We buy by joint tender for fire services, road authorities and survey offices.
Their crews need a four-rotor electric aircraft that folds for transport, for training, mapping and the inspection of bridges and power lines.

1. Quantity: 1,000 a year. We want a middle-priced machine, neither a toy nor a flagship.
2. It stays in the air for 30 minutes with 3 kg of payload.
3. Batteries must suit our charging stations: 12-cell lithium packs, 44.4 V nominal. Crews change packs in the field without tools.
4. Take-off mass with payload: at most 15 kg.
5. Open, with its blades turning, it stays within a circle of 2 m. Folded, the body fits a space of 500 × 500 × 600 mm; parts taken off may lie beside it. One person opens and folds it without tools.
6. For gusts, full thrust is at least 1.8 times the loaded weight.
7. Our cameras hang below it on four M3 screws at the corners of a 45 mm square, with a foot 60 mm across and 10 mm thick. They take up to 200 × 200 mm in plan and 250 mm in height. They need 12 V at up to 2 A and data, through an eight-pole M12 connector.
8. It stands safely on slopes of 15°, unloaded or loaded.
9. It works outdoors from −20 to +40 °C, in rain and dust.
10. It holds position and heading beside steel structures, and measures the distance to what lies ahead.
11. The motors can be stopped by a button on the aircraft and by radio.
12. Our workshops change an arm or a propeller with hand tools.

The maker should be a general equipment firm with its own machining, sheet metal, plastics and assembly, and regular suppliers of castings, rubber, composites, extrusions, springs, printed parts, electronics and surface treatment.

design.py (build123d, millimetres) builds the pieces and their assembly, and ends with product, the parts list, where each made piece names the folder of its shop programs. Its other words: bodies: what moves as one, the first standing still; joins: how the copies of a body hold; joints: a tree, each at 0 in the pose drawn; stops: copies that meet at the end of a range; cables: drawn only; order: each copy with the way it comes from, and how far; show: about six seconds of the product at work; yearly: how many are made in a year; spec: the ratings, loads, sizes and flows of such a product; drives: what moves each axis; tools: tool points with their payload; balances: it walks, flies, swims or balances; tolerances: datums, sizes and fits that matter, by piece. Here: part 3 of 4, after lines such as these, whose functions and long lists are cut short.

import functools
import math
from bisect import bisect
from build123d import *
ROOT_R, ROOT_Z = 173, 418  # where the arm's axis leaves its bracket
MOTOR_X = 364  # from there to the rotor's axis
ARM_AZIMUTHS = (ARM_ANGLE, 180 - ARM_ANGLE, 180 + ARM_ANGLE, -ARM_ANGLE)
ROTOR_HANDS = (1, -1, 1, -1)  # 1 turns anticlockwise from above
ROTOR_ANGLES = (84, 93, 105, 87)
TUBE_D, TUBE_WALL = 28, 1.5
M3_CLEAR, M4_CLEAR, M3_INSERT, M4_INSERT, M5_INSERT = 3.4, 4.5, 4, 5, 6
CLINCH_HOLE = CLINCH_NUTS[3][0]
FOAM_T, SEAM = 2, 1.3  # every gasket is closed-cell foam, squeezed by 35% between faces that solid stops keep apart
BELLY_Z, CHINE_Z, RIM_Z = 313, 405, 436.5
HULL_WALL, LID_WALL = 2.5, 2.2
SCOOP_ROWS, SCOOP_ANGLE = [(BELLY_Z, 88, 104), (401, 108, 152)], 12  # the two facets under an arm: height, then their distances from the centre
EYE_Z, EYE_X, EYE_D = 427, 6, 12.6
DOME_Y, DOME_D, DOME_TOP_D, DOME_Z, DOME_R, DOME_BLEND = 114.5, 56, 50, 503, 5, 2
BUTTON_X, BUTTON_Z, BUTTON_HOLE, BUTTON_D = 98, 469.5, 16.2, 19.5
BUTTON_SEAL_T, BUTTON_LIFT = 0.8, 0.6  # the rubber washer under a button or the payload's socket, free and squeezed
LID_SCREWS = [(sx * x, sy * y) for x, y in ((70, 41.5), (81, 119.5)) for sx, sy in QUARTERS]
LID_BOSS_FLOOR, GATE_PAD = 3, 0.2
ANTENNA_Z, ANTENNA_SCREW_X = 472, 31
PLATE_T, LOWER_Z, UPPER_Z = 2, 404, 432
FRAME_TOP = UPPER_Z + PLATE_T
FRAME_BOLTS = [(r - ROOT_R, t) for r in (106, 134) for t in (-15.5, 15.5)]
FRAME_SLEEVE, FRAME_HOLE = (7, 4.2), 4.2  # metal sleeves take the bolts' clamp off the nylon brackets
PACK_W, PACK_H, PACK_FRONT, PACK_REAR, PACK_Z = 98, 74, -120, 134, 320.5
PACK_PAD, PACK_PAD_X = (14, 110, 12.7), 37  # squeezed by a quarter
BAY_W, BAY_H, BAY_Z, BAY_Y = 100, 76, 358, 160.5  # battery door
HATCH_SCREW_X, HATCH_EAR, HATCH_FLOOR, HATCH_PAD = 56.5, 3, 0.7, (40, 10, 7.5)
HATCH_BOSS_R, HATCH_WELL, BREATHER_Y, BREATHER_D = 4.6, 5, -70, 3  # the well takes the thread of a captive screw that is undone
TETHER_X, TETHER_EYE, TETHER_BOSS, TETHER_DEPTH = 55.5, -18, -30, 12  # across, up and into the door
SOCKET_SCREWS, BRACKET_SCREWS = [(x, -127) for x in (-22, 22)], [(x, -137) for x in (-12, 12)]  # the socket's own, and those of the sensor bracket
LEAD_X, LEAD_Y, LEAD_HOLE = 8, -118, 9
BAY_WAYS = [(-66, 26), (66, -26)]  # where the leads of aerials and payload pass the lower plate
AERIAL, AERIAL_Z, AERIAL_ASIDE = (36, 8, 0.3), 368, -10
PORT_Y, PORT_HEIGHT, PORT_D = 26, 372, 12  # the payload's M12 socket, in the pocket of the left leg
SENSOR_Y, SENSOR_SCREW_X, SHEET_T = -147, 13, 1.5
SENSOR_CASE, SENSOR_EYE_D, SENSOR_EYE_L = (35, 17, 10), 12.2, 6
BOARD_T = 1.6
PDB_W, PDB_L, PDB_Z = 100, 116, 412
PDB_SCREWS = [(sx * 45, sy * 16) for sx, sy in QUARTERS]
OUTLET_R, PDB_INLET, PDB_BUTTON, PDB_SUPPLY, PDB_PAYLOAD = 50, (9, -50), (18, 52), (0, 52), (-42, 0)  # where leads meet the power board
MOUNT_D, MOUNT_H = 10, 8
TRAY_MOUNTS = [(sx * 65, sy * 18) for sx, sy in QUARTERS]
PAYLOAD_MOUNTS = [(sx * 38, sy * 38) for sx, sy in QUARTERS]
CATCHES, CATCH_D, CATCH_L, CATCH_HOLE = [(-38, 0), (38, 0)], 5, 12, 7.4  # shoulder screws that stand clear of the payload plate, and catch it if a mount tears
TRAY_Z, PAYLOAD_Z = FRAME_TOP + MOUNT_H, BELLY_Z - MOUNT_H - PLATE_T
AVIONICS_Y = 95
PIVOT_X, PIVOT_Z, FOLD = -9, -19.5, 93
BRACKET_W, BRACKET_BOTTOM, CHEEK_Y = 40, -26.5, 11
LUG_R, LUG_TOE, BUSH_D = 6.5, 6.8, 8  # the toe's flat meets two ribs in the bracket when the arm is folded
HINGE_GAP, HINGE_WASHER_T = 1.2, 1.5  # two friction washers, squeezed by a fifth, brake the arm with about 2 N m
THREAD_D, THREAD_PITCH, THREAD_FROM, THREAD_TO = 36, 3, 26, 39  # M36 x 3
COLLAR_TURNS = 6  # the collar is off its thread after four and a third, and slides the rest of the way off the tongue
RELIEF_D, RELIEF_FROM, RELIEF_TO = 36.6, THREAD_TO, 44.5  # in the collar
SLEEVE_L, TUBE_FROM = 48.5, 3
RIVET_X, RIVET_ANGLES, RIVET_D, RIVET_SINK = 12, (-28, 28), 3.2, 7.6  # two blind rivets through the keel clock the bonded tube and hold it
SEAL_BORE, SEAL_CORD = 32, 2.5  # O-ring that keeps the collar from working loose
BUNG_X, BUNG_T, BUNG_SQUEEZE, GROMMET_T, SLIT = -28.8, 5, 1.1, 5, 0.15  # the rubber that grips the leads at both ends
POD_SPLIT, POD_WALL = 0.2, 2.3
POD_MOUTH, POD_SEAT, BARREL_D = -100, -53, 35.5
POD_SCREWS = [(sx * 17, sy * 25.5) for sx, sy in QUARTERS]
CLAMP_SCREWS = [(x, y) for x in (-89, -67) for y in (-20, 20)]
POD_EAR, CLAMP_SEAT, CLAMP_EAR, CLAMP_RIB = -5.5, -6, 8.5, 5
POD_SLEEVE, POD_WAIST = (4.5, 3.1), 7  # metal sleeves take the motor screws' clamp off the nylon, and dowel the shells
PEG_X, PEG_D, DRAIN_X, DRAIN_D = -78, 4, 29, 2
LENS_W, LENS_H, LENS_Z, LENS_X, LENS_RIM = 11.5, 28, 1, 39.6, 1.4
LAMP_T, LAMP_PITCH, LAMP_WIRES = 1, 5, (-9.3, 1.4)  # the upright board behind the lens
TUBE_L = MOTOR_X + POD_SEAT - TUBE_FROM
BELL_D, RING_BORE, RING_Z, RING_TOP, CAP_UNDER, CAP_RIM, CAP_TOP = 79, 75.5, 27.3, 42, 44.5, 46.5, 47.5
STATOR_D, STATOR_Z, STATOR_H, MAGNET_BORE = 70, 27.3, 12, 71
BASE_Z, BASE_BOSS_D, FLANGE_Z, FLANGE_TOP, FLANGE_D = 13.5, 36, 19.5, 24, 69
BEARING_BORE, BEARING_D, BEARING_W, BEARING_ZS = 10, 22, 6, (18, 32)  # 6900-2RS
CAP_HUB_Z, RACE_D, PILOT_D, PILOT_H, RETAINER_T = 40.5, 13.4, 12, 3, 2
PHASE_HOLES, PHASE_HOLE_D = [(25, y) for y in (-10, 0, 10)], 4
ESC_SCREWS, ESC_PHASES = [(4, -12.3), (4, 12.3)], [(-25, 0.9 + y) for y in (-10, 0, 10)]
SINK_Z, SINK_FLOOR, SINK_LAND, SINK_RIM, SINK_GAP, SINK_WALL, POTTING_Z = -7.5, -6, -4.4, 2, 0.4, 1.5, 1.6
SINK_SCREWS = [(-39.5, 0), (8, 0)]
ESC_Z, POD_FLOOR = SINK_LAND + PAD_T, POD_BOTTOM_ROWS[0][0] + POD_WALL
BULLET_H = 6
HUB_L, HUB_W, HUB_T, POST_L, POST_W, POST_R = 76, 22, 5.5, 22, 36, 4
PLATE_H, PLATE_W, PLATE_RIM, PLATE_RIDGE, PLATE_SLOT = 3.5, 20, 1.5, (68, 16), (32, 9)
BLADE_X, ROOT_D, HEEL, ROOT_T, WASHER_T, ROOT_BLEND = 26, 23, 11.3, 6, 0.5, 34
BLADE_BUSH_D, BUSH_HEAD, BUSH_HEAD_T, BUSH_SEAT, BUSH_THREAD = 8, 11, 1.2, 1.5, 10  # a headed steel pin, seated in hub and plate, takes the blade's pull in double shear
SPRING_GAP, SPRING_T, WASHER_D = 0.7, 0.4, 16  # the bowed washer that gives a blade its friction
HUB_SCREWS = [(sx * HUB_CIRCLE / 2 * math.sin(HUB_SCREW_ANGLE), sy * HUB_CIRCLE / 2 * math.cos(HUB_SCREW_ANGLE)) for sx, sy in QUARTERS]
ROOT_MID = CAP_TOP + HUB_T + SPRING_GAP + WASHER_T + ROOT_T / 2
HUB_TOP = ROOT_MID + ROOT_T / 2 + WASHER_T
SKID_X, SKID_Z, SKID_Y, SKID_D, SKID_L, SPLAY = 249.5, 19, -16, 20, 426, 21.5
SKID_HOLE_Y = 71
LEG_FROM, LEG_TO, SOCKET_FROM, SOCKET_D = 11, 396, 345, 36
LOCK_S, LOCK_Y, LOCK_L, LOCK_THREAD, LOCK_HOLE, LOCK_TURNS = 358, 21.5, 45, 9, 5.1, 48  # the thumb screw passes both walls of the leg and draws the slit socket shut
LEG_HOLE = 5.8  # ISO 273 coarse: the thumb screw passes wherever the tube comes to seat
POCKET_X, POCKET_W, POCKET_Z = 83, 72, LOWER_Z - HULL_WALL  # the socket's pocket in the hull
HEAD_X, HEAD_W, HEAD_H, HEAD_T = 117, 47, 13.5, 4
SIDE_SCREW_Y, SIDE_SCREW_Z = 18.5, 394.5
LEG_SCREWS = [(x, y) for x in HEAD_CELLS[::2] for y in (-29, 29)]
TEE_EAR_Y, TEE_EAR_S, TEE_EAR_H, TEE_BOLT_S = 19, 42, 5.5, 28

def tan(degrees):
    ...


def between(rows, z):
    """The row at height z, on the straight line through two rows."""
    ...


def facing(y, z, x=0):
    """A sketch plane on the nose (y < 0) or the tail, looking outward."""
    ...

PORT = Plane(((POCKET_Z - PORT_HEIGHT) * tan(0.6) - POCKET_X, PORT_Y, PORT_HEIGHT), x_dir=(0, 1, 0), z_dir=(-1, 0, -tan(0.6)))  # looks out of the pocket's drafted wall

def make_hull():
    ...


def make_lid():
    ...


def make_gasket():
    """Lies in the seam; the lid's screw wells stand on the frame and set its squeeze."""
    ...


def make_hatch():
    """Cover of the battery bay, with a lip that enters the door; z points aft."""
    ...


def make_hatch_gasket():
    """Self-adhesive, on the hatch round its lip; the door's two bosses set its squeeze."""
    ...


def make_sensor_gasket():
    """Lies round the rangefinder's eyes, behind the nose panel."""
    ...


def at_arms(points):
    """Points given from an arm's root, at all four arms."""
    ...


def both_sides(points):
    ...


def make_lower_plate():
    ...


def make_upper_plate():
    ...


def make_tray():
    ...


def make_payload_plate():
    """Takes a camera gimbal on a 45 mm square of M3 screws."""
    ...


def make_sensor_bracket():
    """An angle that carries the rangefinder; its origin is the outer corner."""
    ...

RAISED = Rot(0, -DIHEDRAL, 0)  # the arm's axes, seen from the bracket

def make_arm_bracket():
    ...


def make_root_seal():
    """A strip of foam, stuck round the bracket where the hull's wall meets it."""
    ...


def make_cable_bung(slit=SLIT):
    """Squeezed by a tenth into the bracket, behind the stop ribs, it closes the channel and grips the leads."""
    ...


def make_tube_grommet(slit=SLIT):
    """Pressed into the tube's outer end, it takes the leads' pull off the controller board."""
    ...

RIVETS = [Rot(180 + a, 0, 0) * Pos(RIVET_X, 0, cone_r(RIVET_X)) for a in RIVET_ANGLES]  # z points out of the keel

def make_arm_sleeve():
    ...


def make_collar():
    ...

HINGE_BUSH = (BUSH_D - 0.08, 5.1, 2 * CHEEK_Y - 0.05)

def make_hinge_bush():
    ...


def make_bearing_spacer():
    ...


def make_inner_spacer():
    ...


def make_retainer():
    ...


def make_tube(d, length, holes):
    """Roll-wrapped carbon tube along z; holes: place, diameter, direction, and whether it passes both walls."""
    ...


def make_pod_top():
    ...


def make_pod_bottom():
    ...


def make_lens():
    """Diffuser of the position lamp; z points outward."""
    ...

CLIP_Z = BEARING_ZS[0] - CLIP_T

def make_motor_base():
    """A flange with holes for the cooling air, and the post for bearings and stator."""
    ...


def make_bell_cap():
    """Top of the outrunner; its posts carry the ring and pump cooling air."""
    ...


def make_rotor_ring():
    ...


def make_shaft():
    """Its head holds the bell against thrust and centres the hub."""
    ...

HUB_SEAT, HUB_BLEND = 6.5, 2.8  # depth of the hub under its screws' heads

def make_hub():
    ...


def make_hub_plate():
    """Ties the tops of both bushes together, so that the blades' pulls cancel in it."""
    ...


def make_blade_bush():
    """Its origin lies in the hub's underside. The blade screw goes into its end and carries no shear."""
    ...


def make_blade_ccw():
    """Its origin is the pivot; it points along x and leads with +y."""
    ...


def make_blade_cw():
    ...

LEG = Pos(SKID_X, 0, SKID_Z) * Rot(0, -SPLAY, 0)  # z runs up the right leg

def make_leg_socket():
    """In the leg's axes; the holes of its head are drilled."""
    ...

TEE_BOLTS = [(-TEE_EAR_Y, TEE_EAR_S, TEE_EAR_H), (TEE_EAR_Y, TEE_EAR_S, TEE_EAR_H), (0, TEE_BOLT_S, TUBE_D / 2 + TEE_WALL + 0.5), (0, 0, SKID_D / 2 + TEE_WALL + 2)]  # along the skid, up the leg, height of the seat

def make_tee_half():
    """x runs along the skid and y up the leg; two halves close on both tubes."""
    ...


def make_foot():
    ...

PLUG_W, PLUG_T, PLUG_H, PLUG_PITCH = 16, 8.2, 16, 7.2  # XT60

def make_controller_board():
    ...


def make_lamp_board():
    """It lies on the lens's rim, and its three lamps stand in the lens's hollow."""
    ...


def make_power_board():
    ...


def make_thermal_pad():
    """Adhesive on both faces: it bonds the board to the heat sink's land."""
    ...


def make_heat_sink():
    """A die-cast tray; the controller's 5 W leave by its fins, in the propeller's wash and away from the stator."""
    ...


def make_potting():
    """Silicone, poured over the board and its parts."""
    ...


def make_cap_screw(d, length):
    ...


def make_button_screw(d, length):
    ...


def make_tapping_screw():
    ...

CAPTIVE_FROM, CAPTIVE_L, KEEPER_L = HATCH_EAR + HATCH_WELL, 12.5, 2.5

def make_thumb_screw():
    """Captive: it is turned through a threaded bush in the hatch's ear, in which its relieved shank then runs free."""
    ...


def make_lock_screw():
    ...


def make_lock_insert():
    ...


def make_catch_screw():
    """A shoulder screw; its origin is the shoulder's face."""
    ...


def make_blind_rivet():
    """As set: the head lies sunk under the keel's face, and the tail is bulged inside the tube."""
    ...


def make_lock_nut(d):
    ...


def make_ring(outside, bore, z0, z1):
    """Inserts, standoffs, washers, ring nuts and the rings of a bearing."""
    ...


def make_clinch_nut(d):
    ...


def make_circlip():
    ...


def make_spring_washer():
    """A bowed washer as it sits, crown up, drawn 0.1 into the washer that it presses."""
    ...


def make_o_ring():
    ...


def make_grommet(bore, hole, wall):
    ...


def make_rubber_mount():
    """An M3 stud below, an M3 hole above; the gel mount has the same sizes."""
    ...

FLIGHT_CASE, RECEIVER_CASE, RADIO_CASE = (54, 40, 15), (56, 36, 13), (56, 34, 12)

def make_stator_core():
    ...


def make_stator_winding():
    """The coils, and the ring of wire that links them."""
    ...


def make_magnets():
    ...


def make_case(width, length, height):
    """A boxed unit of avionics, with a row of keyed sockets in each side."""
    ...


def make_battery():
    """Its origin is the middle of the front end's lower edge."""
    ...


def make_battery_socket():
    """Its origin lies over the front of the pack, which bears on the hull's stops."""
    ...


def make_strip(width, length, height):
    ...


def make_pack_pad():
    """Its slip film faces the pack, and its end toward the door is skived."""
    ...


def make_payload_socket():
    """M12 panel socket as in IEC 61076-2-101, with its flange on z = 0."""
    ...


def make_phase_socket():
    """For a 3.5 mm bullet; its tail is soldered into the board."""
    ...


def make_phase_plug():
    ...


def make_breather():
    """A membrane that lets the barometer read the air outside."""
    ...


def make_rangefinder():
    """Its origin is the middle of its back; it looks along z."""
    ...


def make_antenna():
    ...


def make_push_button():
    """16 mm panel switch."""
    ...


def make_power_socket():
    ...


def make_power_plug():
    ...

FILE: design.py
# ---------------------------------------------------------------- places
FLIP, ALONG_X, HERE = Rot(180, 0, 0), Rot(0, 90, 0), Location()
ROOTS = [Rot(0, 0, a) * Pos(ROOT_R, 0, ROOT_Z) for a in ARM_AZIMUTHS]
ARMS = [p * RAISED for p in ROOTS]
PODS = [p * Pos(MOTOR_X, 0, 0) for p in ARMS]
ROTORS = [p * Rot(0, 0, a) for p, a in zip(PODS, ROTOR_ANGLES)]
PIVOTS = [p * Rot(0, 0, a) * Pos(BLADE_X, 0, ROOT_MID) for p in ROTORS for a in (0, 180)]
HINGES = [p * Pos(PIVOT_X, 0, PIVOT_Z) * Rot(90, 0, 0) for p in ROOTS]  # z points to the screw's head
OUTLETS = [Rot(0, 0, a) * Pos(OUTLET_R, 0, PDB_Z + BOARD_T) for a in ARM_AZIMUTHS]
SIDES = [Rot(0, 0, 0), Rot(0, 0, 180)]
LEGS = [p * LEG for p in SIDES]
TEES = [p * Rot(0, 0, a) * Rot(90, 0, 0) for p, a in zip(LEGS, (90, -90))]  # z points to the screws' heads
LOCKS = [p * facing(-LOCK_Y, LOCK_S).location for p in LEGS]  # z points to the knob
SIDE_BOLTS = [p * Pos(0, y, SIDE_SCREW_Z) * ALONG_X for p in SIDES for y in (-SIDE_SCREW_Y, SIDE_SCREW_Y)]
SKIDS = [Pos(x, SKID_Y, SKID_Z) * Rot(0, a, 0) for x, a in ((SKID_X, -SPLAY), (-SKID_X, SPLAY))]
FEET = [p * Rot(a, 0, 0) * Pos(0, 0, SKID_L / 2) for p in SKIDS for a in (90, -90)]
DOOR, SENSOR = facing(BAY_Y, BAY_Z).location, facing(SENSOR_Y, EYE_Z).location
TRAY_SEATS, BELLY_SEATS = [Pos(*p, FRAME_TOP) for p in TRAY_MOUNTS], [Pos(*p, BELLY_Z) * FLIP for p in PAYLOAD_MOUNTS]
CATCH_SEATS = [Pos(*p, BELLY_Z) * FLIP for p in CATCHES]
LENSES = [p * Pos(LENS_X, 0, LENS_Z) * ALONG_X for p in PODS]
TETHER = DOOR * Pos(TETHER_X, TETHER_BOSS, -TETHER_DEPTH)
SCOOP_SLOPE = (SCOOP_ROWS[1][2] - SCOOP_ROWS[0][2]) / (SCOOP_ROWS[1][0] - SCOOP_ROWS[0][0])
AERIAL_R = between(SCOOP_ROWS, AERIAL_Z)[2] - HULL_WALL * math.hypot(1, SCOOP_SLOPE)
AERIALS = [Rot(0, 0, a) * Plane((AERIAL_R, AERIAL_ASIDE, AERIAL_Z), (SCOOP_SLOPE, 0, 1), (-1, 0, SCOOP_SLOPE)).location for a in ARM_AZIMUTHS[1::2]]  # inside the hull, under the plates and on both sides of the pack
BUTTONS = [Pos(x, 0, BUTTON_Z) for x in (BUTTON_X, -BUTTON_X)]
ANTENNAS = [Pos(0, y, ANTENNA_Z) for y in (-DOME_Y, DOME_Y)]
LOWER_TOP, EAR_UNDER, WALL_INSIDE, ESC_TOP = LOWER_Z + PLATE_T, POCKET_Z - HEAD_T - 0.1, POCKET_X - HULL_WALL - 0.1, ESC_Z + BOARD_T
PORT_WALL, EYELET_T = HULL_WALL + 0.03, 0.8

if __name__ == "__main__":
    rivet_holes = [(RIVET_X - TUBE_FROM, RIVET_D + 0.1, (1, tan(a), 0), False) for a in RIVET_ANGLES]
    arm_tube = make_tube(TUBE_D, TUBE_L, [(MOTOR_X + PEG_X - TUBE_FROM, PEG_D + 0.3, (1, 0, 0), False), *rivet_holes])
    leg_tube = make_tube(TUBE_D, LEG_TO - LEG_FROM, [(TEE_BOLT_S - LEG_FROM, M3_CLEAR, (1, 0, 0), True), (LOCK_S - LEG_FROM, LEG_HOLE, (0, 1, 0), True)])
    skid_tube = make_tube(SKID_D, SKID_L, [(SKID_L / 2 + y, M3_CLEAR, (1, 0, 0), True) for y in (-SKID_HOLE_Y, SKID_Y, SKID_HOLE_Y)])
    base, cap, ring, shaft, hub, hub_plate = make_motor_base(), make_bell_cap(), make_rotor_ring(), make_shaft(), make_hub(), make_hub_plate()
    spacer, retainer, hinge_bush, blade_bush, clip = make_bearing_spacer(), make_retainer(), make_hinge_bush(), make_blade_bush(), make_circlip()
    core, winding, magnets, controller, pad = make_stator_core(), make_stator_winding(), make_magnets(), make_controller_board(), make_thermal_pad()
    mount, antenna, button = make_rubber_mount(), make_antenna(), make_push_button()
    socket, plug, tapping, thumb = make_power_socket(), make_power_plug(), make_tapping_screw(), make_thumb_screw()
    bung, tube_grommet, root_seal, seal, inner_spacer = make_cable_bung(), make_tube_grommet(), make_root_seal(), make_o_ring(), make_inner_spacer()
    washer, spring = make_ring(WASHER_D, BLADE_BUSH_D + 0.1, 0, WASHER_T), make_spring_washer()
    potting, lamp, phase_socket, phase_plug, rivet = make_potting(), make_lamp_board(), make_phase_socket(), make_phase_plug(), make_blind_rivet()
    pack_pad, catch, lock_screw, lock_insert = make_pack_pad(), make_catch_screw(), make_lock_screw(), make_lock_insert()

    assembly = Compound(children=[
        HERE * make_hull(),  # Hull-1
        HERE * make_lid(),  # Lid-1
        HERE * make_gasket(),  # Lid gasket-1
        DOOR * make_hatch(),  # Hatch-1
        DOOR * Pos(0, 0, -FOAM_T) * make_hatch_gasket(),  # Hatch gasket-1
        DOOR * Pos(0, 0, HATCH_FLOOR) * FLIP * make_strip(*HATCH_PAD),  # Hatch pad-1
        Pos(0, BREATHER_Y, BELLY_Z + HULL_WALL) * make_breather(),  # Breather-1
        *[DOOR * Pos(x, 0, -HATCH_WELL) * make_ring(M4_INSERT, 4, -6, 0) for x in (-HATCH_SCREW_X, HATCH_SCREW_X)],  # Hatch insert
        *[DOOR * Pos(x, 0, HATCH_EAR) * thumb for x in (-HATCH_SCREW_X, HATCH_SCREW_X)],  # Thumb screw
        *[DOOR * Pos(x, 0, 0) * make_ring(M4_INSERT, 4, 0, KEEPER_L) for x in (-HATCH_SCREW_X, HATCH_SCREW_X)],  # Screw keeper
        TETHER * make_ring(5.6, 3, 0, EYELET_T),  # Tether eyelet-1
        TETHER * Pos(0, 0, EYELET_T) * tapping,  # Tether screw-1
        *[Pos(*p, FRAME_TOP + LID_BOSS_FLOOR) * make_ring(6, 3, 0, WASHER_T) for p in LID_SCREWS],  # Sealing washer
        *[Pos(*p, FRAME_TOP + LID_BOSS_FLOOR + WASHER_T) * make_cap_screw(3, 8) for p in LID_SCREWS],  # Lid screw
        *[p * antenna for p in ANTENNAS],  # Antenna
        *[p * Pos(x, 0, -1.5) * FLIP * tapping for p in ANTENNAS for x in (-ANTENNA_SCREW_X, ANTENNA_SCREW_X)],  # Antenna screw
        *[p * make_ring(BUTTON_D, 16, 0, BUTTON_SEAL_T) for p in BUTTONS],  # Button seal
        BUTTONS[0] * Pos(0, 0, BUTTON_LIFT) * button,  # Power button-1
        BUTTONS[1] * Pos(0, 0, BUTTON_LIFT) * button,  # Stop button-1
        *[p * make_ring(19, 16, -9, -3) for p in BUTTONS],  # Button nut
        Pos(0, 0, LOWER_Z) * make_lower_plate(),  # Lower plate-1
        Pos(0, 0, UPPER_Z) * make_upper_plate(),  # Upper plate-1
        *[Pos(*p, UPPER_Z) * FLIP * make_clinch_nut(3) for p in LID_SCREWS + TRAY_MOUNTS],  # Clinch nut
        *[Pos(*p, FRAME_TOP) * make_cap_screw(4, 35) for p in at_arms(FRAME_BOLTS)],  # Frame bolt
        *[Pos(*p, LOWER_Z) * FLIP * make_clinch_nut(4) for p in at_arms(FRAME_BOLTS)],  # Frame nut
        *[Pos(*p, 0) * make_ring(*FRAME_SLEEVE, LOWER_TOP, UPPER_Z) for p in at_arms(FRAME_BOLTS)],  # Frame sleeve
        *[Pos(*p, LOWER_Z) * make_grommet(6.2, LEAD_HOLE, PLATE_T) for p in both_sides([(LEAD_X, LEAD_Y)]) + BAY_WAYS],  # Plate grommet
        Pos(0, PACK_FRONT, PACK_Z) * make_battery(),  # Battery-1
        Pos(0, PACK_FRONT, LOWER_Z) * make_battery_socket(),  # Battery socket-1
        *[Pos(*p, LOWER_TOP) * make_cap_screw(3, 10) for p in SOCKET_SCREWS],  # Socket screw
        *[Pos(*p, LOWER_TOP + SHEET_T) * make_cap_screw(3, 10) for p in BRACKET_SCREWS],  # Bracket screw
        *[Pos(x, 0, LOWER_Z) * FLIP * pack_pad for x in (-PACK_PAD_X, PACK_PAD_X)],  # Foam pad
        *[Pos(*p, LOWER_Z) * make_ring(CLINCH_HOLE, 3, 0, PDB_Z - LOWER_Z) for p in PDB_SCREWS],  # Standoff
        Pos(0, 0, PDB_Z) * make_power_board(),  # Power board-1
        *[Pos(*p, PDB_Z + BOARD_T) * make_button_screw(3, 6) for p in PDB_SCREWS],  # Board screw
        *[p * socket for p in OUTLETS],  # Power socket
        *[p * Pos(0, 0, PLUG_H / 2) * plug for p in OUTLETS],  # Power plug
        Pos(0, SENSOR_Y, LOWER_TOP) * make_sensor_bracket(),  # Sensor bracket-1
        SENSOR * make_rangefinder(),  # Rangefinder-1
        SENSOR * Pos(0, 0, SENSOR_CASE[2]) * make_sensor_gasket(),  # Sensor gasket-1
        *[SENSOR * Pos(x, 0, -SHEET_T) * FLIP * make_button_screw(3, 6) for x in (-SENSOR_SCREW_X, SENSOR_SCREW_X)],  # Sensor screw
        *[p * mount for p in TRAY_SEATS],  # Gel mount
        *[p * mount for p in BELLY_SEATS],  # Rubber mount
        *[p * Pos(0, 0, MOUNT_H + PLATE_T) * make_button_screw(3, 5) for p in TRAY_SEATS + BELLY_SEATS],  # Mount screw
        *[p * make_ring(M3_INSERT, 3, -6, 0) for p in BELLY_SEATS],  # Belly insert
        *[p * make_ring(M4_INSERT, 4, -6, 0) for p in CATCH_SEATS],  # Catch insert
        *[p * catch for p in CATCH_SEATS],  # Catch screw
        PORT.location * make_ring(15, PORT_D, 0, BUTTON_SEAL_T),  # Socket seal-1
        PORT.location * Pos(0, 0, BUTTON_LIFT) * make_payload_socket(),  # Payload socket-1
        PORT.location * make_ring(16, PORT_D, -PORT_WALL - 3, -PORT_WALL),  # Socket nut-1
        Pos(0, 0, TRAY_Z) * make_tray(),  # Controller tray-1
        Pos(0, 0, PAYLOAD_Z) * make_payload_plate(),  # Payload plate-1
        Pos(0, 0, TRAY_Z + PLATE_T) * make_case(*FLIGHT_CASE),  # Flight controller-1
        Pos(0, -AVIONICS_Y, FRAME_TOP) * make_case(*RECEIVER_CASE),  # Satellite receiver-1
        Pos(0, AVIONICS_Y, FRAME_TOP) * make_case(*RADIO_CASE),  # Radio-1
        *[p * make_strip(*AERIAL) for p in AERIALS],  # Aerial
        *[p * make_arm_bracket() for p in ROOTS],  # Arm bracket
        *[p * root_seal for p in ROOTS],  # Root seal
        *[p * Plane.YZ.offset(BUNG_X).location * bung for p in ROOTS],  # Cable bung
        *[p * Pos(0, 0, -BRACKET_W / 2) * FLIP * make_ring(M5_INSERT, 5, -8, 0) for p in HINGES],  # Hinge insert
        *[p * Pos(0, 0, BRACKET_W / 2) * make_button_screw(5, 40) for p in HINGES],  # Hinge screw

        *[p * Pos(0, 0, -HINGE_BUSH[2] / 2) * hinge_bush for p in HINGES],  # Hinge bush
        *[p * Rot(a, 0, 0) * Pos(0, 0, CHEEK_Y - HINGE_GAP) * make_ring(2 * LUG_R, BUSH_D, 0, HINGE_WASHER_T) for p in HINGES for a in (0, 180)],  # Hinge washer
        *[p * make_arm_sleeve() for p in ARMS],  # Arm sleeve
        *[p * ALONG_X * make_collar() for p in ARMS],  # Collar
        *[p * Pos(RELIEF_TO - SEAL_CORD / 2, 0, 0) * ALONG_X * seal for p in ARMS],  # Collar seal
        *[p * Pos(TUBE_FROM, 0, 0) * ALONG_X * arm_tube for p in ARMS],  # Arm tube
        *[p * q * rivet for p in ARMS for q in RIVETS],  # Arm rivet
        *[p * Plane.YZ.offset(POD_SEAT - GROMMET_T).location * tube_grommet for p in PODS],  # Tube grommet
        *[p * make_pod_top() for p in PODS],  # Pod top
        *[p * make_pod_bottom() for p in PODS],  # Pod bottom
        *[p * make_lens() for p in LENSES],  # Lens
        *[p * Pos(0, 0, -LAMP_T) * lamp for p in LENSES],  # Lamp board
        *[p * Pos(*q, 0) * make_ring(*POD_SLEEVE, POD_EAR, FLANGE_Z) for p in PODS for q in POD_SCREWS],  # Pod sleeve
        *[p * Pos(*q, POD_EAR - WASHER_T) * make_ring(7, 3.2, 0, WASHER_T) for p in PODS for q in POD_SCREWS],  # Pod washer
        *[p * Pos(*q, POD_EAR - WASHER_T) * FLIP * make_cap_screw(3, 30) for p in PODS for q in POD_SCREWS],  # Pod screw
        *[p * Pos(*q, CLAMP_SEAT) * FLIP * make_cap_screw(3, 12) for p in PODS for q in CLAMP_SCREWS],  # Clamp screw
        *[p * Pos(*q, POD_SPLIT) * FLIP * make_ring(M3_INSERT, 3, -6, 0) for p in PODS for q in CLAMP_SCREWS],  # Clamp insert
        *[p * base for p in PODS],  # Motor base
        *[p * Pos(*q, FLANGE_Z) * make_grommet(2.3, PHASE_HOLE_D, FLANGE_TOP - FLANGE_Z) for p in PODS for q in PHASE_HOLES],  # Grommet
        *[p * Pos(0, 0, STATOR_Z) * core for p in PODS],  # Stator core
        *[p * Pos(0, 0, STATOR_Z) * winding for p in PODS],  # Stator winding
        *[p * Pos(0, 0, z) * make_ring(BEARING_D, 14, 0, BEARING_W) for p in PODS for z in BEARING_ZS],  # Bearing outer ring
        *[p * Pos(0, 0, z) * make_ring(13.8, BEARING_BORE, 0, BEARING_W) for p in PODS for z in BEARING_ZS],  # Bearing inner ring
        *[p * Pos(0, 0, BEARING_ZS[0] + BEARING_W) * spacer for p in PODS],  # Bearing spacer
        *[p * Pos(0, 0, BEARING_ZS[0] + BEARING_W) * inner_spacer for p in ROTORS],  # Inner spacer
        *[p * Pos(0, 0, CLIP_Z) * clip for p in PODS],  # Circlip
        *[p * make_heat_sink() for p in PODS],  # Heat sink
        *[p * Pos(*q, POD_FLOOR - POD_WALL) * FLIP * make_button_screw(3, 8) for p in PODS for q in SINK_SCREWS],  # Sink screw
        *[p * Pos(0, 0, SINK_LAND) * pad for p in PODS],  # Thermal pad
        *[p * Pos(0, 0, ESC_Z) * controller for p in PODS],  # Controller board
        *[p * Pos(*q, ESC_TOP) * make_cap_screw(2.5, 6) for p in PODS for q in ESC_SCREWS],  # Controller screw
        *[p * Pos(*q, ESC_TOP) * phase_socket for p in PODS for q in ESC_PHASES],  # Phase socket
        *[p * Pos(*q, ESC_TOP + BULLET_H) * phase_plug for p in PODS for q in ESC_PHASES],  # Phase plug
        *[p * potting for p in PODS],  # Potting
        *[p * cap for p in ROTORS],  # Bell cap
        *[p * ring for p in ROTORS],  # Rotor ring
        *[p * Pos(0, 0, STATOR_Z) * magnets for p in ROTORS],  # Magnet set
        *[p * shaft for p in ROTORS],  # Shaft
        *[p * Pos(0, 0, BEARING_ZS[0] - RETAINER_T) * retainer for p in ROTORS],  # Retainer
        *[p * Pos(0, 0, BEARING_ZS[0] - RETAINER_T) * FLIP * make_button_screw(4, 8) for p in ROTORS],  # Shaft screw
        *[p * Pos(0, 0, CAP_TOP) * hub for p in ROTORS],  # Hub
        *[p * Pos(*q, CAP_TOP + HUB_SEAT) * make_cap_screw(3, 12) for p in ROTORS for q in HUB_SCREWS],  # Hub screw
        *[p * Pos(0, 0, HUB_TOP) * hub_plate for p in ROTORS],  # Hub plate
        *[p * Pos(0, 0, CAP_TOP - ROOT_MID) * blade_bush for p in PIVOTS],  # Blade bush
        *[p * Pos(0, 0, CAP_TOP + HUB_T - ROOT_MID) * spring for p in PIVOTS],  # Wave washer
        *[p * Pos(0, 0, z) * washer for p in PIVOTS for z in (-ROOT_T / 2 - WASHER_T, ROOT_T / 2)],  # Blade washer
        *[p * Pos(0, 0, HUB_TOP + PLATE_H - ROOT_MID) * make_button_screw(4, 10) for p in PIVOTS],  # Blade screw
        *[p * make_blade_ccw() for p in PIVOTS[0:2] + PIVOTS[4:6]],  # Blade CCW
        *[p * make_blade_cw() for p in PIVOTS[2:4] + PIVOTS[6:8]],  # Blade CW
        *[p * make_leg_socket() for p in LEGS],  # Leg socket
        *[p * Pos(*q, LOWER_TOP) * make_cap_screw(4, 14) for p in SIDES for q in LEG_SCREWS],  # Leg screw
        *[p * Pos(*q, EAR_UNDER) * FLIP * Rot(0, 0, 30) * make_lock_nut(4) for p in SIDES for q in LEG_SCREWS],  # Leg nut
        *[p * Pos(0, 0, HEAD_X) * make_cap_screw(4, 45) for p in SIDE_BOLTS],  # Side bolt
        *[p * Pos(0, 0, WALL_INSIDE) * FLIP * make_lock_nut(4) for p in SIDE_BOLTS],  # Side nut
        *[p * Pos(0, 0, -2 * LOCK_Y) * FLIP * lock_insert for p in LOCKS],  # Lock insert
        *[p * lock_screw for p in LOCKS],  # Lock screw
        *[p * Pos(0, 0, LEG_FROM) * leg_tube for p in LEGS],  # Leg tube
        *[p * Rot(0, a, 0) * make_tee_half() for p in TEES for a in (0, 180)],  # Tee half
        *[p * Pos(*q) * make_cap_screw(3, 16) for p in TEES for q in TEE_BOLTS[:2]],  # Ear screw
        *[p * Pos(*TEE_BOLTS[2]) * make_cap_screw(3, 40) for p in TEES],  # Tee bolt
        *[p * Pos(*TEE_BOLTS[3]) * make_button_screw(3, 35) for p in TEES],  # Skid bolt
        *[p * Pos(x, y, -z) * FLIP * Rot(0, 0, 30) * make_lock_nut(3) for p in TEES for x, y, z in TEE_BOLTS],  # Tee nut
        *[p * Rot(90, 0, 0) * Pos(0, 0, -SKID_L / 2) * skid_tube for p in SKIDS],  # Skid tube
        *[p * make_foot() for p in FEET],  # Foot
    ])


# ---------------------------------------------------------------- product
def spot(place, *point):
    return list((place * Pos(*point)).position)


def way(place, *direction):
    return list((place * Pos(*direction)).position - place.position)


def share(name, k, each=1):
    """The copies of a piece that belong to arm, leg or blade number k, counted from 0."""
    return [f"{name}-{k * each + i + 1}" for i in range(each)]


def every(name, count):
    return share(name, 0, count)


def blade(k, i):
    return f"Blade {'CCW' if ROTOR_HANDS[k] > 0 else 'CW'}-{k // 2 * 2 + i + 1}"


def put(copies, direction=None, travel=60):
    return {"put": copies, "from": direction, "travel": travel} if direction else {"put": copies}


def made(name, material, finish, **more):
    return {name: {"folder": name.lower().replace(" ", "_"), "material": material, "finish": finish, **more}}


def tapped(d, pitch, start, end, male=False):
    return {"male": male, "d": d, "pitch": pitch, "from": list(start), "to": list(end)}


UP, DOWN, AFT = [0, 0, 1], [0, 0, -1], [0, 1, 0]
GREY, GASKET, BLACK, CARBON, ANODISED, STAINLESS = "#93a1b0 plastic", "#7b8896 plastic", "#26272b plastic", "#38393b plastic", "black anodised", "stainless steel"
NYLON, ALLOY, SHEET = "PA6-GF30", "aluminium 6061-T6", "aluminium 5052-H32"
BLADE_FOLD, STOW_SKEW = (-83.5, 100), 8  # back and ahead, until the root meets the hub's post; stowed, both blades lie askew of the hub by as much
STATOR = "wound and varnished stator 70 x 12, 24 slots, 150 rpm/V, 0.1 ohm, 44.4 V 18 A, 36 A for 3 s, with a thermistor in the winding"

pieces = {
    **made("Hull", NYLON, GREY), **made("Lid", "ASA", GREY), **made("Hatch", "ASA", GREY),
    **made("Lid gasket", "foam", GASKET), **made("Hatch gasket", "foam", GASKET), **made("Sensor gasket", "foam", "black rubber"), **made("Tube grommet", "rubber EPDM", "black rubber"),
    **made("Lower plate", ALLOY, ANODISED), **made("Upper plate", ALLOY, ANODISED), **made("Controller tray", ALLOY, ANODISED), **made("Payload plate", ALLOY, ANODISED),
    **made("Sensor bracket", SHEET, "aluminium"), **made("Power board", "FR4", "green plastic"), **made("Controller board", "FR4", "green plastic"), **made("Lamp board", "FR4", "white plastic"),
    **made("Arm bracket", NYLON, GREY), **made("Cable bung", "rubber EPDM", "black rubber"), **made("Hinge bush", "stainless steel 303", STAINLESS),
    **made("Arm sleeve", NYLON, BLACK, threads=[tapped(THREAD_D, THREAD_PITCH, (THREAD_FROM, 0, 0), (THREAD_TO, 0, 0), True)]),
    **made("Collar", NYLON, GREY, threads=[tapped(THREAD_D, THREAD_PITCH, (0, 0, THREAD_FROM), (0, 0, RELIEF_FROM))]),
    **made("Pod top", NYLON, BLACK), **made("Pod bottom", NYLON, BLACK), **made("Lens", "PC", "white plastic"), **made("Thermal pad", "silicone", "#9fb4d8 plastic"), **made("Heat sink", "aluminium A380", "black paint"),
    **made("Motor base", ALLOY, ANODISED), **made("Bell cap", ALLOY, ANODISED), **made("Rotor ring", "mild steel S235", "black paint"),
    **made("Shaft", "stainless steel 303", STAINLESS), **made("Bearing spacer", ALLOY, "aluminium"), **made("Inner spacer", ALLOY, "aluminium"), **made("Retainer", "stainless steel 303", STAINLESS),
    **made("Hub", ALLOY, ANODISED), **made("Hub plate", ALLOY, ANODISED), **made("Blade bush", "stainless steel 303", STAINLESS),
    **made("Blade CCW", NYLON, "#505254 plastic"), **made("Blade CW", NYLON, "#505254 plastic"),
    **made("Leg socket", NYLON, GREY), **made("Tee half", NYLON, BLACK), **made("Foot", "rubber EPDM", "black rubber"),
    # The tubes' supplier cuts and drills them, as the shop has no tools for carbon laminate
    "Arm tube": {"bought": f"carbon fibre tube 28 x 25, {TUBE_L} long, supplied drilled in one wall: {PEG_D + 0.3} at {MOTOR_X + PEG_X - TUBE_FROM}, and {RIVET_D + 0.1:.1f} at {RIVET_X - TUBE_FROM}, {RIVET_ANGLES[1]} degrees to each side",
                 "material": "carbon fibre", "finish": CARBON, "grams": 60},
    "Leg tube": {"bought": f"carbon fibre tube 28 x 25, {LEG_TO - LEG_FROM} long, supplied cross-drilled: {M3_CLEAR} at {TEE_BOLT_S - LEG_FROM} from one end, and square to that {LEG_HOLE} at {LEG_TO - LOCK_S} +-0.1 from the other",
                 "material": "carbon fibre", "finish": BLACK, "grams": 74},
    "Skid tube": {"bought": f"carbon fibre tube 20 x 17, {SKID_L} long, supplied cross-drilled: {M3_CLEAR} at {-SKID_HOLE_Y}, {SKID_Y} and {SKID_HOLE_Y} from its middle", "material": "carbon fibre", "finish": BLACK, "grams": 57},
    "Stator core": {"bought": STATOR, "material": "electrical steel", "finish": "steel", "grams": 155},
    "Stator winding": {"bought": STATOR, "material": "copper", "finish": "copper", "grams": 85},
    "Magnet set": {"bought": "rotor magnet ring, 28 poles N45SH, 75.4 x 71 x 12", "material": "neodymium", "finish": "nickel", "grams": 43},
    "Bearing outer ring": {"bought": "BEARING 6900"},
    "Bearing inner ring": {"bought": "BEARING 6900"},
    "Circlip": {"bought": "circlip DIN 472 22 x 1", "material": "stainless spring steel 301", "finish": STAINLESS, "grams": 1, "flexible": True},
    "Collar seal": {"bought": f"ORING {SEAL_BORE}x{SEAL_CORD}", "material": "rubber EPDM", "finish": "black rubber"},
    "Grommet": {"bought": "rubber grommet, bore 2.3, for a 4 mm hole", "material": "silicone", "finish": "black rubber", "grams": 0.1},
    "Plate grommet": {"bought": "rubber grommet, bore 6.2, for a 9 mm hole", "material": "rubber EPDM", "finish": "black rubber", "grams": 0.5},
    "Root seal": {"bought": "self-adhesive closed-cell EPDM foam strip, 5 wide and 2 thick", "material": "foam", "finish": GASKET, "grams": 0.2},
    "Sealing washer": {"bought": "nylon sealing washer 3 x 6 x 0.5", "material": "PA6", "finish": "white plastic", "grams": 0.02},
    "Breather": {"bought": "self-adhesive membrane vent on a polyester backing, 10 across", "material": "PET", "finish": "white plastic", "grams": 0.05},
    "Blade washer": {"bought": "acetal washer 8.1 x 16 x 0.5", "material": "acetal (POM)", "finish": BLACK, "grams": 0.1},
    # 0.5 mm of preload gives 60 N and 0.15 N m of friction, three times what a blade's weight asks; the stack's scatter of 0.15 changes it by a third
    "Wave washer": {"bought": "bowed spring washer 8.4 x 16 x 0.4, 1.2 high when free, 125 N/mm", "material": "stainless spring steel 301", "finish": STAINLESS, "grams": 0.5, "flexible": True},
    "Hinge washer": {"bought": "polyurethane friction washer 8 x 13 x 1.5, 90 Shore A", "material": "TPU", "finish": "black rubber", "grams": 0.15},
    "Frame sleeve": {"bought": "aluminium spacer 7 x 4.2 x 26", "material": ALLOY, "finish": "aluminium", "grams": 1.7},
    "Pod sleeve": {"bought": "stainless spacer 4.5 x 3.1 x 25", "material": "stainless steel 304", "finish": STAINLESS, "grams": 1.7},
    "Arm rivet": {"bought": "countersunk blind rivet ISO 15984 3.2 x 10, A2", "material": "stainless steel 304", "finish": STAINLESS, "grams": 0.6, "set": True},
    "Screw keeper": {"bought": f"short brass heat-set insert M4 x {KEEPER_L}", "material": "brass", "finish": "brass", "grams": 0.15, "threads": [tapped(4, 0.7, (0, 0, 0), (0, 0, KEEPER_L))]},
    "Tether eyelet": {"bought": "lanyard of coated 1 mm wire rope, with a 3 mm eyelet", "material": "stainless steel 304", "finish": STAINLESS, "grams": 0.1},
    "Button seal": {"bought": "rubber sealing washer 16 x 19.5 x 0.8", "material": "rubber EPDM", "finish": "black rubber", "grams": 0.1},
    "Socket seal": {"bought": "rubber sealing washer 12 x 15 x 0.8", "material": "rubber EPDM", "finish": "black rubber", "grams": 0.06},
    "Hatch pad": {"bought": "self-adhesive foam strip, 10 thick before it is squeezed", "material": "foam", "finish": "black rubber", "grams": 0.5},  # keeps the pack against its stops
    "Potting": {"bought": "two-part silicone potting compound", "material": "silicone", "finish": "#55585e rubber", "grams": 12},
    "Phase socket": {"bought": "3.5 mm gold bullet socket 60 A, for boards", "material": "brass", "finish": "gold", "grams": 0.4},
    "Phase plug": {"bought": "3.5 mm gold bullet plug 60 A", "material": "brass", "finish": "gold", "grams": 0.7},
    "Battery": {"bought": "semi-solid lithium battery pack 12S 44.4 V 22 Ah 977 Wh, 150 A, with protection board, fuse and thermistor", "finish": BLACK, "grams": 4000},
    "Battery socket": {"bought": "anti-spark battery connector 60 V 150 A, with blades that float 1.5 mm each way", "finish": BLACK, "grams": 45, "threads": [tapped(3, 0.5, (x, y - PACK_FRONT, 0), (x, y - PACK_FRONT, -9)) for x, y in SOCKET_SCREWS + BRACKET_SCREWS]},
    "Foam pad": {"bought": "self-adhesive microcellular foam strip 14 x 110 x 12.7, faced with slip film", "material": "foam", "finish": "black rubber", "grams": 4},  # both press the pack on its rails with about 120 N
    "Power socket": {"bought": "XT60 board socket 60 A", "finish": "yellow plastic", "grams": 3.5},
    "Power plug": {"bought": "XT60 cable plug 60 A", "finish": "yellow plastic", "grams": 3.5},
    "Flight controller": {"bought": "flight controller 5 V 2.5 W with inertial sensors, barometer and four thermistor inputs", "finish": "#55585e paint", "grams": 60},
    "Satellite receiver": {"bought": "two-antenna RTK satellite receiver 5 V 1.5 W", "finish": "#55585e paint", "grams": 45},  # it gives the heading too, so no compass lies near the heavy currents
    "Radio": {"bought": "2.4 GHz control and telemetry radio 5 V 2 W with two aerial sockets", "finish": BLACK, "grams": 35},
    "Aerial": {"bought": "self-adhesive 2.4 GHz film dipole 36 x 8 with coaxial lead", "material": "PET", "finish": "black plastic", "grams": 0.15},
    "Payload socket": {"bought": "M12 panel socket, 8 poles, 30 V 2 A, IP67", "finish": "nickel", "grams": 12, "threads": [tapped(PORT_D, 1, (0, 0, 0), (0, 0, -12), True)]},
    "Socket nut": {"bought": "slotted ring nut M12 x 1", "material": "brass", "finish": "nickel", "grams": 2, "threads": [tapped(PORT_D, 1, (0, 0, -PORT_WALL), (0, 0, -PORT_WALL - 3))]},
    "Antenna": {"bought": "active satellite antenna 43 mm, 3.3 V 0.1 W", "finish": "white plastic", "grams": 30},
    "Rangefinder": {"bought": "twin-lens lidar rangefinder 5 V 0.5 W", "finish": "black plastic", "grams": 8, "threads": [tapped(3, 0.5, (x, 0, 0), (x, 0, 6)) for x in (-SENSOR_SCREW_X, SENSOR_SCREW_X)]},
    **{name: {"bought": f"16 mm {action} push switch, normally open, IP67, 60 V 2 A", "finish": "black plastic", "grams": 10, "threads": [tapped(16, 1, (0, 0, 0), (0, 0, -12), True)]}
       for name, action in (("Power button", "momentary"), ("Stop button", "latching"))},
    "Button nut": {"bought": "slotted ring nut M16 x 1", "material": "brass", "finish": "nickel", "grams": 4, "threads": [tapped(16, 1, (0, 0, -3), (0, 0, -9))]},
    # The gel mounts hold the 92 g of tray and flight controller at 26 Hz, well under the rotors' 47 Hz and the blades' 93 Hz in hover
    **{name: {"bought": f"{kind} 10 x 8, M3 stud and M3 hole", "finish": finish, "grams": 2, "threads": [tapped(3, 0.5, (0, 0, 0), (0, 0, -6), True), tapped(3, 0.5, (0, 0, MOUNT_H), (0, 0, MOUNT_H - 4))]}
       for name, kind, finish in (("Rubber mount", "rubber vibration mount", "black rubber"), ("Gel mount", "silicone gel vibration mount of 0.6 N/mm,", "#9fb4d8 rubber"))},
    **{name: {"bought": kind, "material": "stainless steel 303", "finish": "blackened steel", "grams": grams, "threads": [thread]} for name, kind, grams, thread in (
        ("Thumb screw", "captive knurled thumb screw M4 x 12.5", 9, tapped(4, 0.7, (0, 0, -CAPTIVE_FROM), (0, 0, -CAPTIVE_L), True)),
        ("Lock screw", f"knurled thumb screw M5 x {LOCK_L} with a plain shank and {LOCK_THREAD} mm of thread", 21, tapped(5, 0.8, (0, 0, LOCK_THREAD - LOCK_L), (0, 0, -LOCK_L), True)),
        ("Catch screw", f"shoulder screw {CATCH_D} x {CATCH_L}, M4, with locking patch", 4, tapped(4, 0.7, (0, 0, 0), (0, 0, -6), True)))},
    "Lock insert": {"bought": "flanged brass heat-set insert M5 x 6", "material": "brass", "finish": "brass", "grams": 1, "threads": [tapped(5, 0.8, (0, 0, 1), (0, 0, -6))]},
    **{name: {"bought": size, "finish": "brass"} for name, size in {"Hatch insert": "INSERT M4x6", "Catch insert": "INSERT M4x6", "Belly insert": "INSERT M3x6", "Clamp insert": "INSERT M3x6", "Hinge insert": "INSERT M5x8"}.items()},
    # Screws are A2 stainless, blackened where they show on black; those without a lock nut or thread locker have a locking patch (DIN 267-28)
    **{name: {"bought": size, "material": "stainless steel 304", "finish": "blackened steel"} for name, size in {
        "Pod screw": "ISO4762 M3x30", "Clamp screw": "ISO4762 M3x12", "Hub screw": "ISO4762 M3x12", "Blade screw": "ISO7380 M4x10", "Pod washer": "ISO7089 M3", "Sink screw": "ISO7380 M3x8",
        "Tee bolt": "ISO4762 M3x40", "Skid bolt": "ISO7380 M3x35"}.items()},
    **{name: {"bought": size, "finish": STAINLESS} for name, size in {
        "Lid screw": "ISO4762 M3x8", "Antenna screw": "TAPPING 2.9x9.5", "Clinch nut": "CLINCH M3", "Frame bolt": "ISO4762 M4x35", "Frame nut": "CLINCH M4", "Socket screw": "ISO4762 M3x10",
        "Standoff": "STANDOFF M3x8", "Board screw": "ISO7380 M3x6", "Sensor screw": "ISO7380 M3x6", "Mount screw": "ISO7380 M3x5", "Hinge screw": "ISO7380 M5x40", "Controller screw": "ISO4762 M2.5x6",
        "Shaft screw": "ISO7380 M4x8", "Leg screw": "ISO4762 M4x14", "Leg nut": "ISO10511 M4", "Side bolt": "ISO4762 M4x45", "Side nut": "ISO10511 M4",
        "Bracket screw": "ISO4762 M3x10", "Tether screw": "TAPPING 2.9x9.5", "Ear screw": "ISO4762 M3x16", "Tee nut": "ISO10511 M3"}.items()},
}
pieces["Motor base"]["threads"] = [tapped(3, 0.5, (*p, FLANGE_Z), (*p, FLANGE_TOP)) for p in POD_SCREWS]

ON_ARM = {"Arm sleeve": 1, "Arm tube": 1, "Tube grommet": 1, "Pod top": 1, "Pod bottom": 1, "Lens": 1, "Pod screw": 4, "Clamp screw": 4, "Clamp insert": 4, "Motor base": 1, "Grommet": 3, "Stator core": 1, "Stator winding": 1,
          "Bearing outer ring": 2, "Bearing spacer": 1, "Circlip": 1, "Thermal pad": 1, "Controller board": 1, "Controller screw": 2, "Heat sink": 1, "Sink screw": 2, "Potting": 1,
          "Phase socket": 3, "Phase plug": 3, "Lamp board": 1, "Pod sleeve": 4, "Pod washer": 4, "Arm rivet": 2}
ON_ROTOR = {"Bell cap": 1, "Rotor ring": 1, "Magnet set": 1, "Shaft": 1, "Retainer": 1, "Shaft screw": 1, "Bearing inner ring": 2, "Inner spacer": 1, "Hub": 1, "Hub screw": 4, "Hub plate": 1,
            "Blade bush": 2, "Wave washer": 2, "Blade washer": 4, "Blade screw": 2}
ON_LEG = {"Leg tube": 1, "Tee half": 2, "Ear screw": 2, "Tee bolt": 1, "Skid bolt": 1, "Tee nut": 4, "Skid tube": 1, "Foot": 2}


def stow(k):
    """One arm, ready to fold: its collar is off, and both blades lie along it."""
    n, skew = k + 1, STOW_SKEW * ROTOR_HANDS[k]
    return {f"collar {n}": 360 * COLLAR_TURNS, f"rotor {n}": 90 - ROTOR_ANGLES[k] - skew, f"blade {n}a": 90 + skew, f"blade {n}b": skew - 90}


bodies, joints, stops, drives = {"fuselage": ["Hull-1"]}, [], [], []
joins = [[copy, "Hull-1", "press"] for copy in every("Hatch insert", 2) + every("Belly insert", 4) + every("Catch insert", 2)]  # every brass insert is knurled and melted in
joins += [[copy, "Upper plate-1", "press"] for copy in every("Clinch nut", 12)] + [[copy, "Lower plate-1", "press"] for copy in every("Standoff", 4) + every("Frame nut", 16)]
joins += [[copy, "Lower plate-1", "glue"] for copy in every("Foam pad", 2)] + [[copy, "Hatch-1", "glue"] for copy in ("Hatch pad-1", "Hatch gasket-1")]  # self-adhesive
joins += [[copy, "Hatch-1", "press"] for copy in every("Screw keeper", 2)]
joins += [[copy, "Hull-1", "glue"] for copy in ["Breather-1", *every("Aerial", 2)]]  # self-adhesive
joins += [["Flight controller-1", "Controller tray-1", "glue"], ["Satellite receiver-1", "Upper plate-1", "glue"], ["Radio-1", "Upper plate-1", "glue"]]  # double-sided tape
# The leg sockets' bolts, the payload mounts' studs and the catch screws go in wet with neutral-curing silicone sealant, which closes their holes in the hull and carries nothing
UNPLUGGED = {name: value for n in (1, 2) for name, value in ((f"lock {n}", 360 * LOCK_TURNS), (f"leg {n}", 60))}  # the arms fold to 60 degrees over the skids, and all the way without them
for k, n in enumerate((1, 2)):
    bodies[f"leg {n}"] = [copy for name, each in ON_LEG.items() for copy in share(name, k, each)]
    bodies[f"lock {n}"] = share("Lock screw", k)
    joins += [[foot, f"Skid tube-{n}", "press"] for foot in share("Foot", k, 2)] + [[f"Lock insert-{n}", f"Leg socket-{n}", "press"]]
    joints += [
        {"name": f"lock {n}", "type": "screw", "on": "fuselage", "moves": f"lock {n}", "at": spot(LOCKS[k], 0, 0, 0), "axis": way(LOCKS[k], 0, 0, 1), "pitch": 0.8, "range": [0, UNPLUGGED[f"lock {n}"]], "comes_out": True},
        {"name": f"leg {n}", "type": "slide", "on": "fuselage", "moves": f"leg {n}", "at": spot(LEGS[k], 0, 0, LOCK_S), "axis": way(LEGS[k], 0, 0, -1), "range": [0, UNPLUGGED[f"leg {n}"]],
         "after": {f"lock {n}": UNPLUGGED[f"lock {n}"]}, "comes_out": True, "lifted": True, "holds_by": [f"Lock screw-{n}", f"Leg tube-{n}"]}]
for k, n in enumerate(range(1, 5)):
    bodies[f"arm {n}"] = [copy for name, each in ON_ARM.items() for copy in share(name, k, each)]
    bodies[f"collar {n}"] = share("Collar", k) + share("Collar seal", k)
    bodies[f"rotor {n}"] = [copy for name, each in ON_ROTOR.items() for copy in share(name, k, each)]
    joins += [[f"{a}-{n}", f"{b}-{n}", how] for a, b, how in (
        ("Hinge insert", "Arm bracket", "press"), ("Root seal", "Arm bracket", "glue"), ("Cable bung", "Arm bracket", "press"), ("Collar seal", "Collar", "press"),
        ("Arm tube", "Arm sleeve", "glue"), ("Tube grommet", "Arm tube", "press"), ("Thermal pad", "Heat sink", "glue"), ("Potting", "Heat sink", "glue"), ("Stator core", "Motor base", "glue"),
        ("Rotor ring", "Bell cap", "press"), ("Magnet set", "Rotor ring", "glue"), ("Shaft", "Bell cap", "press"))]
    joins += [[f"Power plug-{n}", f"Power socket-{n}", "press"]]  # held by its sprung contacts, and pulled off by hand
    locked = (("Shaft screw", 1, "Shaft"), ("Hub screw", 4, "Bell cap"))
    joins += [[copy, f"{into}-{n}", "glue"] for name, each, into in locked for copy in share(name, k, each)]  # medium thread locker, which a key undoes
    joins += [[f"Power socket-{n}", "Power board-1", "solder"]] + [[copy, f"Pod top-{n}", "press"] for copy in share("Clamp insert", k, 4)]
    pressed = (("Bearing outer ring", 2, "Motor base"), ("Pod sleeve", 4, "Pod top"), ("Frame sleeve", 4, "Arm bracket"), ("Blade bush", 2, "Hub"))
    joins += [[copy, f"{into}-{n}", "press"] for name, each, into in pressed for copy in share(name, k, each)]
    joins += [[screw, bush, "glue"] for screw, bush in zip(share("Blade screw", k, 2), share("Blade bush", k, 2))]  # thread locker
    joins += [[copy, f"Arm tube-{n}", "stake"] for copy in share("Arm rivet", k, 2)] + [[copy, f"Controller board-{n}", "solder"] for copy in share("Phase socket", k, 3)]
    joins += [[a, b, "press"] for a, b in zip(share("Phase plug", k, 3), share("Phase socket", k, 3))]  # held by their sprung contacts
    stowed = {**UNPLUGGED, **stow(k)}
    joints += [
        {"name": f"fold {n}", "type": "hinge", "on": "fuselage", "moves": f"arm {n}", "at": spot(HINGES[k], 0, 0, 0), "axis": way(ROOTS[k], 0, 1, 0), "range": [0, FOLD],
         "after": stowed, "lifted": True, "holds_by": [f"Collar-{n}", f"Arm bracket-{n}"]},
        {"name": f"collar {n}", "type": "screw", "on": f"arm {n}", "moves": f"collar {n}", "at": spot(ARMS[k], THREAD_FROM, 0, 0), "axis": way(ARMS[k], 1, 0, 0),
         "pitch": THREAD_PITCH, "range": [0, 360 * COLLAR_TURNS], "comes_out": True, "holds_by": [f"Collar seal-{n}", f"Arm sleeve-{n}"]},
        {"name": f"rotor {n}", "type": "hinge", "on": f"arm {n}", "moves": f"rotor {n}", "at": spot(PODS[k], 0, 0, BEARING_ZS[1]), "axis": way(PODS[k], 0, 0, 1)}]
    stops += [{"joint": f"fold {n}", "at": at, "between": [f"Arm sleeve-{n}", f"Arm bracket-{n}"]} for at in (0, FOLD)]
    # 0.064 N m an ampere: hover with the payload takes 1.05 N m at 2,800 rpm; the controller limits the current to 35 A, which is 2.2 N m and 70 N at 4,000 rpm, and the speed to 4,300 rpm
    drives += [{"joint": f"rotor {n}", "by": [f"Stator core-{n}", f"Magnet set-{n}"], "rated": 1.1, "peak": 2.2, "speed": 25800}]
    for i, letter in enumerate("ab"):
        name, pivot, span = f"blade {n}{letter}", PIVOTS[2 * k + i], sorted(ROTOR_HANDS[k] * a for a in BLADE_FOLD)
        bodies[name] = [blade(k, i)]
        joints += [{"name": name, "type": "hinge", "on": f"rotor {n}", "moves": name, "at": spot(pivot, 0, 0, 0), "axis": way(pivot, 0, 0, 1), "range": span,
                    "holds_by": [f"Blade washer-{4 * k + 2 * i + 2}", blade(k, i)]}]
        stops += [{"joint": name, "at": at, "between": [blade(k, i), f"Hub-{n}"]} for at in span]


def leg_steps(k):
    """One socket in the hull, and the leg with its tee, skid and feet that plugs into it."""
    n, head, nut = k + 1, way(TEES[k], 0, 0, 1), way(TEES[k], 0, 0, -1)
    first, second = share("Tee half", k, 2)
    return [
        {"group": f"leg {n}", "steps": [
            put([second]), put(share("Leg tube", k), head), put(share("Skid tube", k), head), put([first], head),
            put(share("Ear screw", k, 2) + share("Tee bolt", k) + share("Skid bolt", k), head), put(share("Tee nut", k, 4), nut),
            *[put([foot], way(place, 0, 0, 1)) for foot, place in zip(share("Foot", k, 2), FEET[2 * k:])]]},
        {"group": f"socket {n}", "steps": [put(share("Leg socket", k)), put(share("Lock insert", k), way(LOCKS[k], 0, 0, -1))]},
        put([f"@socket {n}"], DOWN, 120), put(share("Side bolt", k, 2), way(SIDES[k], 1, 0, 0), 70),
        {"put": share("Side nut", k, 2), "path": [way(SIDES[k], -15, 0, 0), [0, 0, 70]]}]


def arm_steps(k):
    """One motor, its pod and its arm, then the arm's way into its bracket."""
    n, up, down, out = k + 1, way(PODS[k], 0, 0, 1), way(PODS[k], 0, 0, -1), way(ARMS[k], 1, 0, 0)
    lower, upper = zip(share("Bearing outer ring", k, 2), share("Bearing inner ring", k, 2))
    return [
        {"group": f"bell {n}", "steps": [put(share("Bell cap", k)), put(share("Rotor ring", k), down), put(share("Magnet set", k), down), put(share("Shaft", k), up)]},
        {"group": f"motor {n}", "steps": [
            put(share("Motor base", k)), put(share("Grommet", k, 3), up), put(list(upper), down), put(share("Bearing spacer", k), down), put(share("Inner spacer", k), down), put(list(lower), down),
            put(share("Circlip", k), down), put(share("Stator core", k) + share("Stator winding", k), up), put([f"@bell {n}"], up), put(share("Retainer", k), down), put(share("Shaft screw", k), down)]},
        {"group": f"collar {n}", "steps": [put(share("Collar", k)), put(share("Collar seal", k), way(ARMS[k], -1, 0, 0))]},
        {"group": f"tube {n}", "steps": [
            put(share("Arm sleeve", k)), put(share("Hinge bush", k), way(ARMS[k], 0, 1, 0)), *[put([copy], way(HINGES[k], 0, 0, s)) for copy, s in zip(share("Hinge washer", k, 2), (1, -1))],
            put(share("Arm tube", k), out, 80), *[put([copy], way(ARMS[k] * place, 0, 0, 1)) for copy, place in zip(share("Arm rivet", k, 2), RIVETS)],
            put([f"@collar {n}"], out, TUBE_L + 20), put(share("Tube grommet", k), out)]},
        {"group": f"controller board {n}", "steps": [put(share("Controller board", k)), put(share("Phase socket", k, 3), up)]},
        {"group": f"controller {n}", "steps": [
            put(share("Heat sink", k)), put(share("Thermal pad", k), up), put([f"@controller board {n}"], up), put(share("Controller screw", k, 2), up), {"put": share("Potting", k), "in_place": "poured"}]},
        {"group": f"pod bottom {n}", "steps": [put(share("Pod bottom", k)), put([f"@controller {n}"], up), put(share("Sink screw", k, 2), down), put(share("Phase plug", k, 3), up)]},
        {"group": f"lamp {n}", "steps": [put(share("Lamp board", k)), put(share("Lens", k), out)]},
        {"group": f"arm {n}", "steps": [
            put(share("Pod top", k)), put(share("Clamp insert", k, 4) + share("Pod sleeve", k, 4), down), put([f"@motor {n}"], up), put([f"@lamp {n}"], down), put([f"@tube {n}"], down),
            put([f"@pod bottom {n}"], down), put(share("Pod washer", k, 4), down), put(share("Pod screw", k, 4) + share("Clamp screw", k, 4), down)]},
        put([f"@arm {n}"], out, 80), put(share("Hinge screw", k), way(HINGES[k], 0, 0, 1)), put(share("Cable bung", k), DOWN), put(share("Power plug", k), UP, 80)]


def propeller_steps(k):
    """A propeller is built and balanced on the bench, and goes on its motor whole."""
    up, washers = way(PODS[k], 0, 0, 1), share("Blade washer", k, 4)
    stack = (share("Wave washer", k, 2), washers[::2], [blade(k, 0), blade(k, 1)], washers[1::2], share("Hub plate", k), share("Blade screw", k, 2))
    return [{"group": f"propeller {k + 1}", "steps": [put(share("Hub", k)), put(share("Blade bush", k, 2), way(PODS[k], 0, 0, -1)), *[put(copies, up) for copies in stack]]},
            put([f"@propeller {k + 1}"], up), put(share("Hub screw", k, 4), up)]


order = [
    put(["Hull-1"]), put(every("Belly insert", 4) + every("Catch insert", 2), DOWN), put(every("Hatch insert", 2), AFT), put(["Breather-1"], UP, 130),
    *[{"put": [copy], "path": [way(place, 0, 0, 15), [0, 0, 90]]} for copy, place in zip(every("Aerial", 2), AERIALS)],
    *leg_steps(0), *leg_steps(1), *[put([copy], way(PORT.location, 0, 0, 1), 90) for copy in ("Socket seal-1", "Payload socket-1")],
    {"put": ["Socket nut-1"], "path": [way(PORT.location, 0, 0, -15), [0, 0, 90]]},
    {"group": "upper plate", "steps": [put(["Upper plate-1"]), put(every("Clinch nut", 12), DOWN)]},
    *[{"group": f"bracket {k + 1}", "steps": [put(share("Arm bracket", k)), put(share("Frame sleeve", k, 4), UP), put(share("Hinge insert", k), way(HINGES[k], 0, 0, -1)), put(share("Root seal", k), DOWN)]}
      for k in range(4)],
    {"group": "power board", "steps": [put(["Power board-1"]), put(every("Power socket", 4), UP)]},
    {"group": "frame", "steps": [
        put(["Lower plate-1"]), put(every("Standoff", 4) + every("Frame nut", 16), DOWN), put(every("Foam pad", 2), DOWN), put(every("Plate grommet", 4), UP),
        put(["Battery socket-1"], DOWN), put(every("Socket screw", 2), UP), put(["@power board"], UP), put(every("Board screw", 4), UP),
        *[put([f"@bracket {n}"], UP) for n in range(1, 5)], put(["@upper plate"], UP), put(every("Frame bolt", 16), UP)]},
    put(["@frame"], UP, 120), put(every("Leg screw", 8), UP), *[{"put": share("Leg nut", k, 4), "path": [[0, 0, -10], way(SIDES[k], 80, 0, 0)]} for k in range(2)],
    *[step for k in range(2) for step in (put([f"@leg {k + 1}"], way(LEGS[k], 0, 0, -1), 80), put(share("Lock screw", k), way(LOCKS[k], 0, 0, 1)))],
    {"group": "rangefinder", "steps": [put(["Sensor bracket-1"]), put(["Rangefinder-1"], [0, -1, 0]), put(every("Sensor screw", 2), AFT), put(["Sensor gasket-1"], [0, -1, 0])]},
    {"put": ["@rangefinder"], "path": [[0, SENSOR_EYE_L, 0], [0, 0, 60]]}, put(every("Bracket screw", 2), UP),
    *[step for k in range(4) for step in arm_steps(k)],
    put(every("Gel mount", 4), UP), put(["Controller tray-1"], UP), put(share("Mount screw", 0, 4), UP), put(["Flight controller-1", "Satellite receiver-1", "Radio-1"], UP),
    put(every("Rubber mount", 4), DOWN), put(["Payload plate-1"], DOWN), put(share("Mount screw", 1, 4) + every("Catch screw", 2), DOWN),
    {"group": "lid", "steps": [
        put(["Lid-1"]), put(every("Antenna", 2), DOWN, 80), put(every("Antenna screw", 4), DOWN), put(every("Button seal", 2), UP), put(["Power button-1", "Stop button-1"], UP), put(every("Button nut", 2), DOWN)]},
    put(["Lid gasket-1"], UP), put(["@lid"], UP, 80), put(every("Sealing washer", 8), UP, 80), put(every("Lid screw", 8), UP, 80),
    *[step for k in range(4) for step in propeller_steps(k)],
    {"group": "hatch", "steps": [put(["Hatch-1"]), put(every("Screw keeper", 2), [0, -1, 0]), put(["Hatch pad-1", "Hatch gasket-1"], [0, -1, 0]), put(every("Thumb screw", 2), AFT)]},
    put(["Tether eyelet-1"], AFT), put(["Tether screw-1"], AFT), put(["Battery-1"], AFT, 320), put(["@hatch"], AFT),
]


def cable(d, finish, *points):
    """points: body, place, the point in that place, and the way the cable runs there."""
    return {"d": d, "finish": finish, "through": [[body, spot(place, *point), way(place, *heading)] for body, place, point, heading in points]}
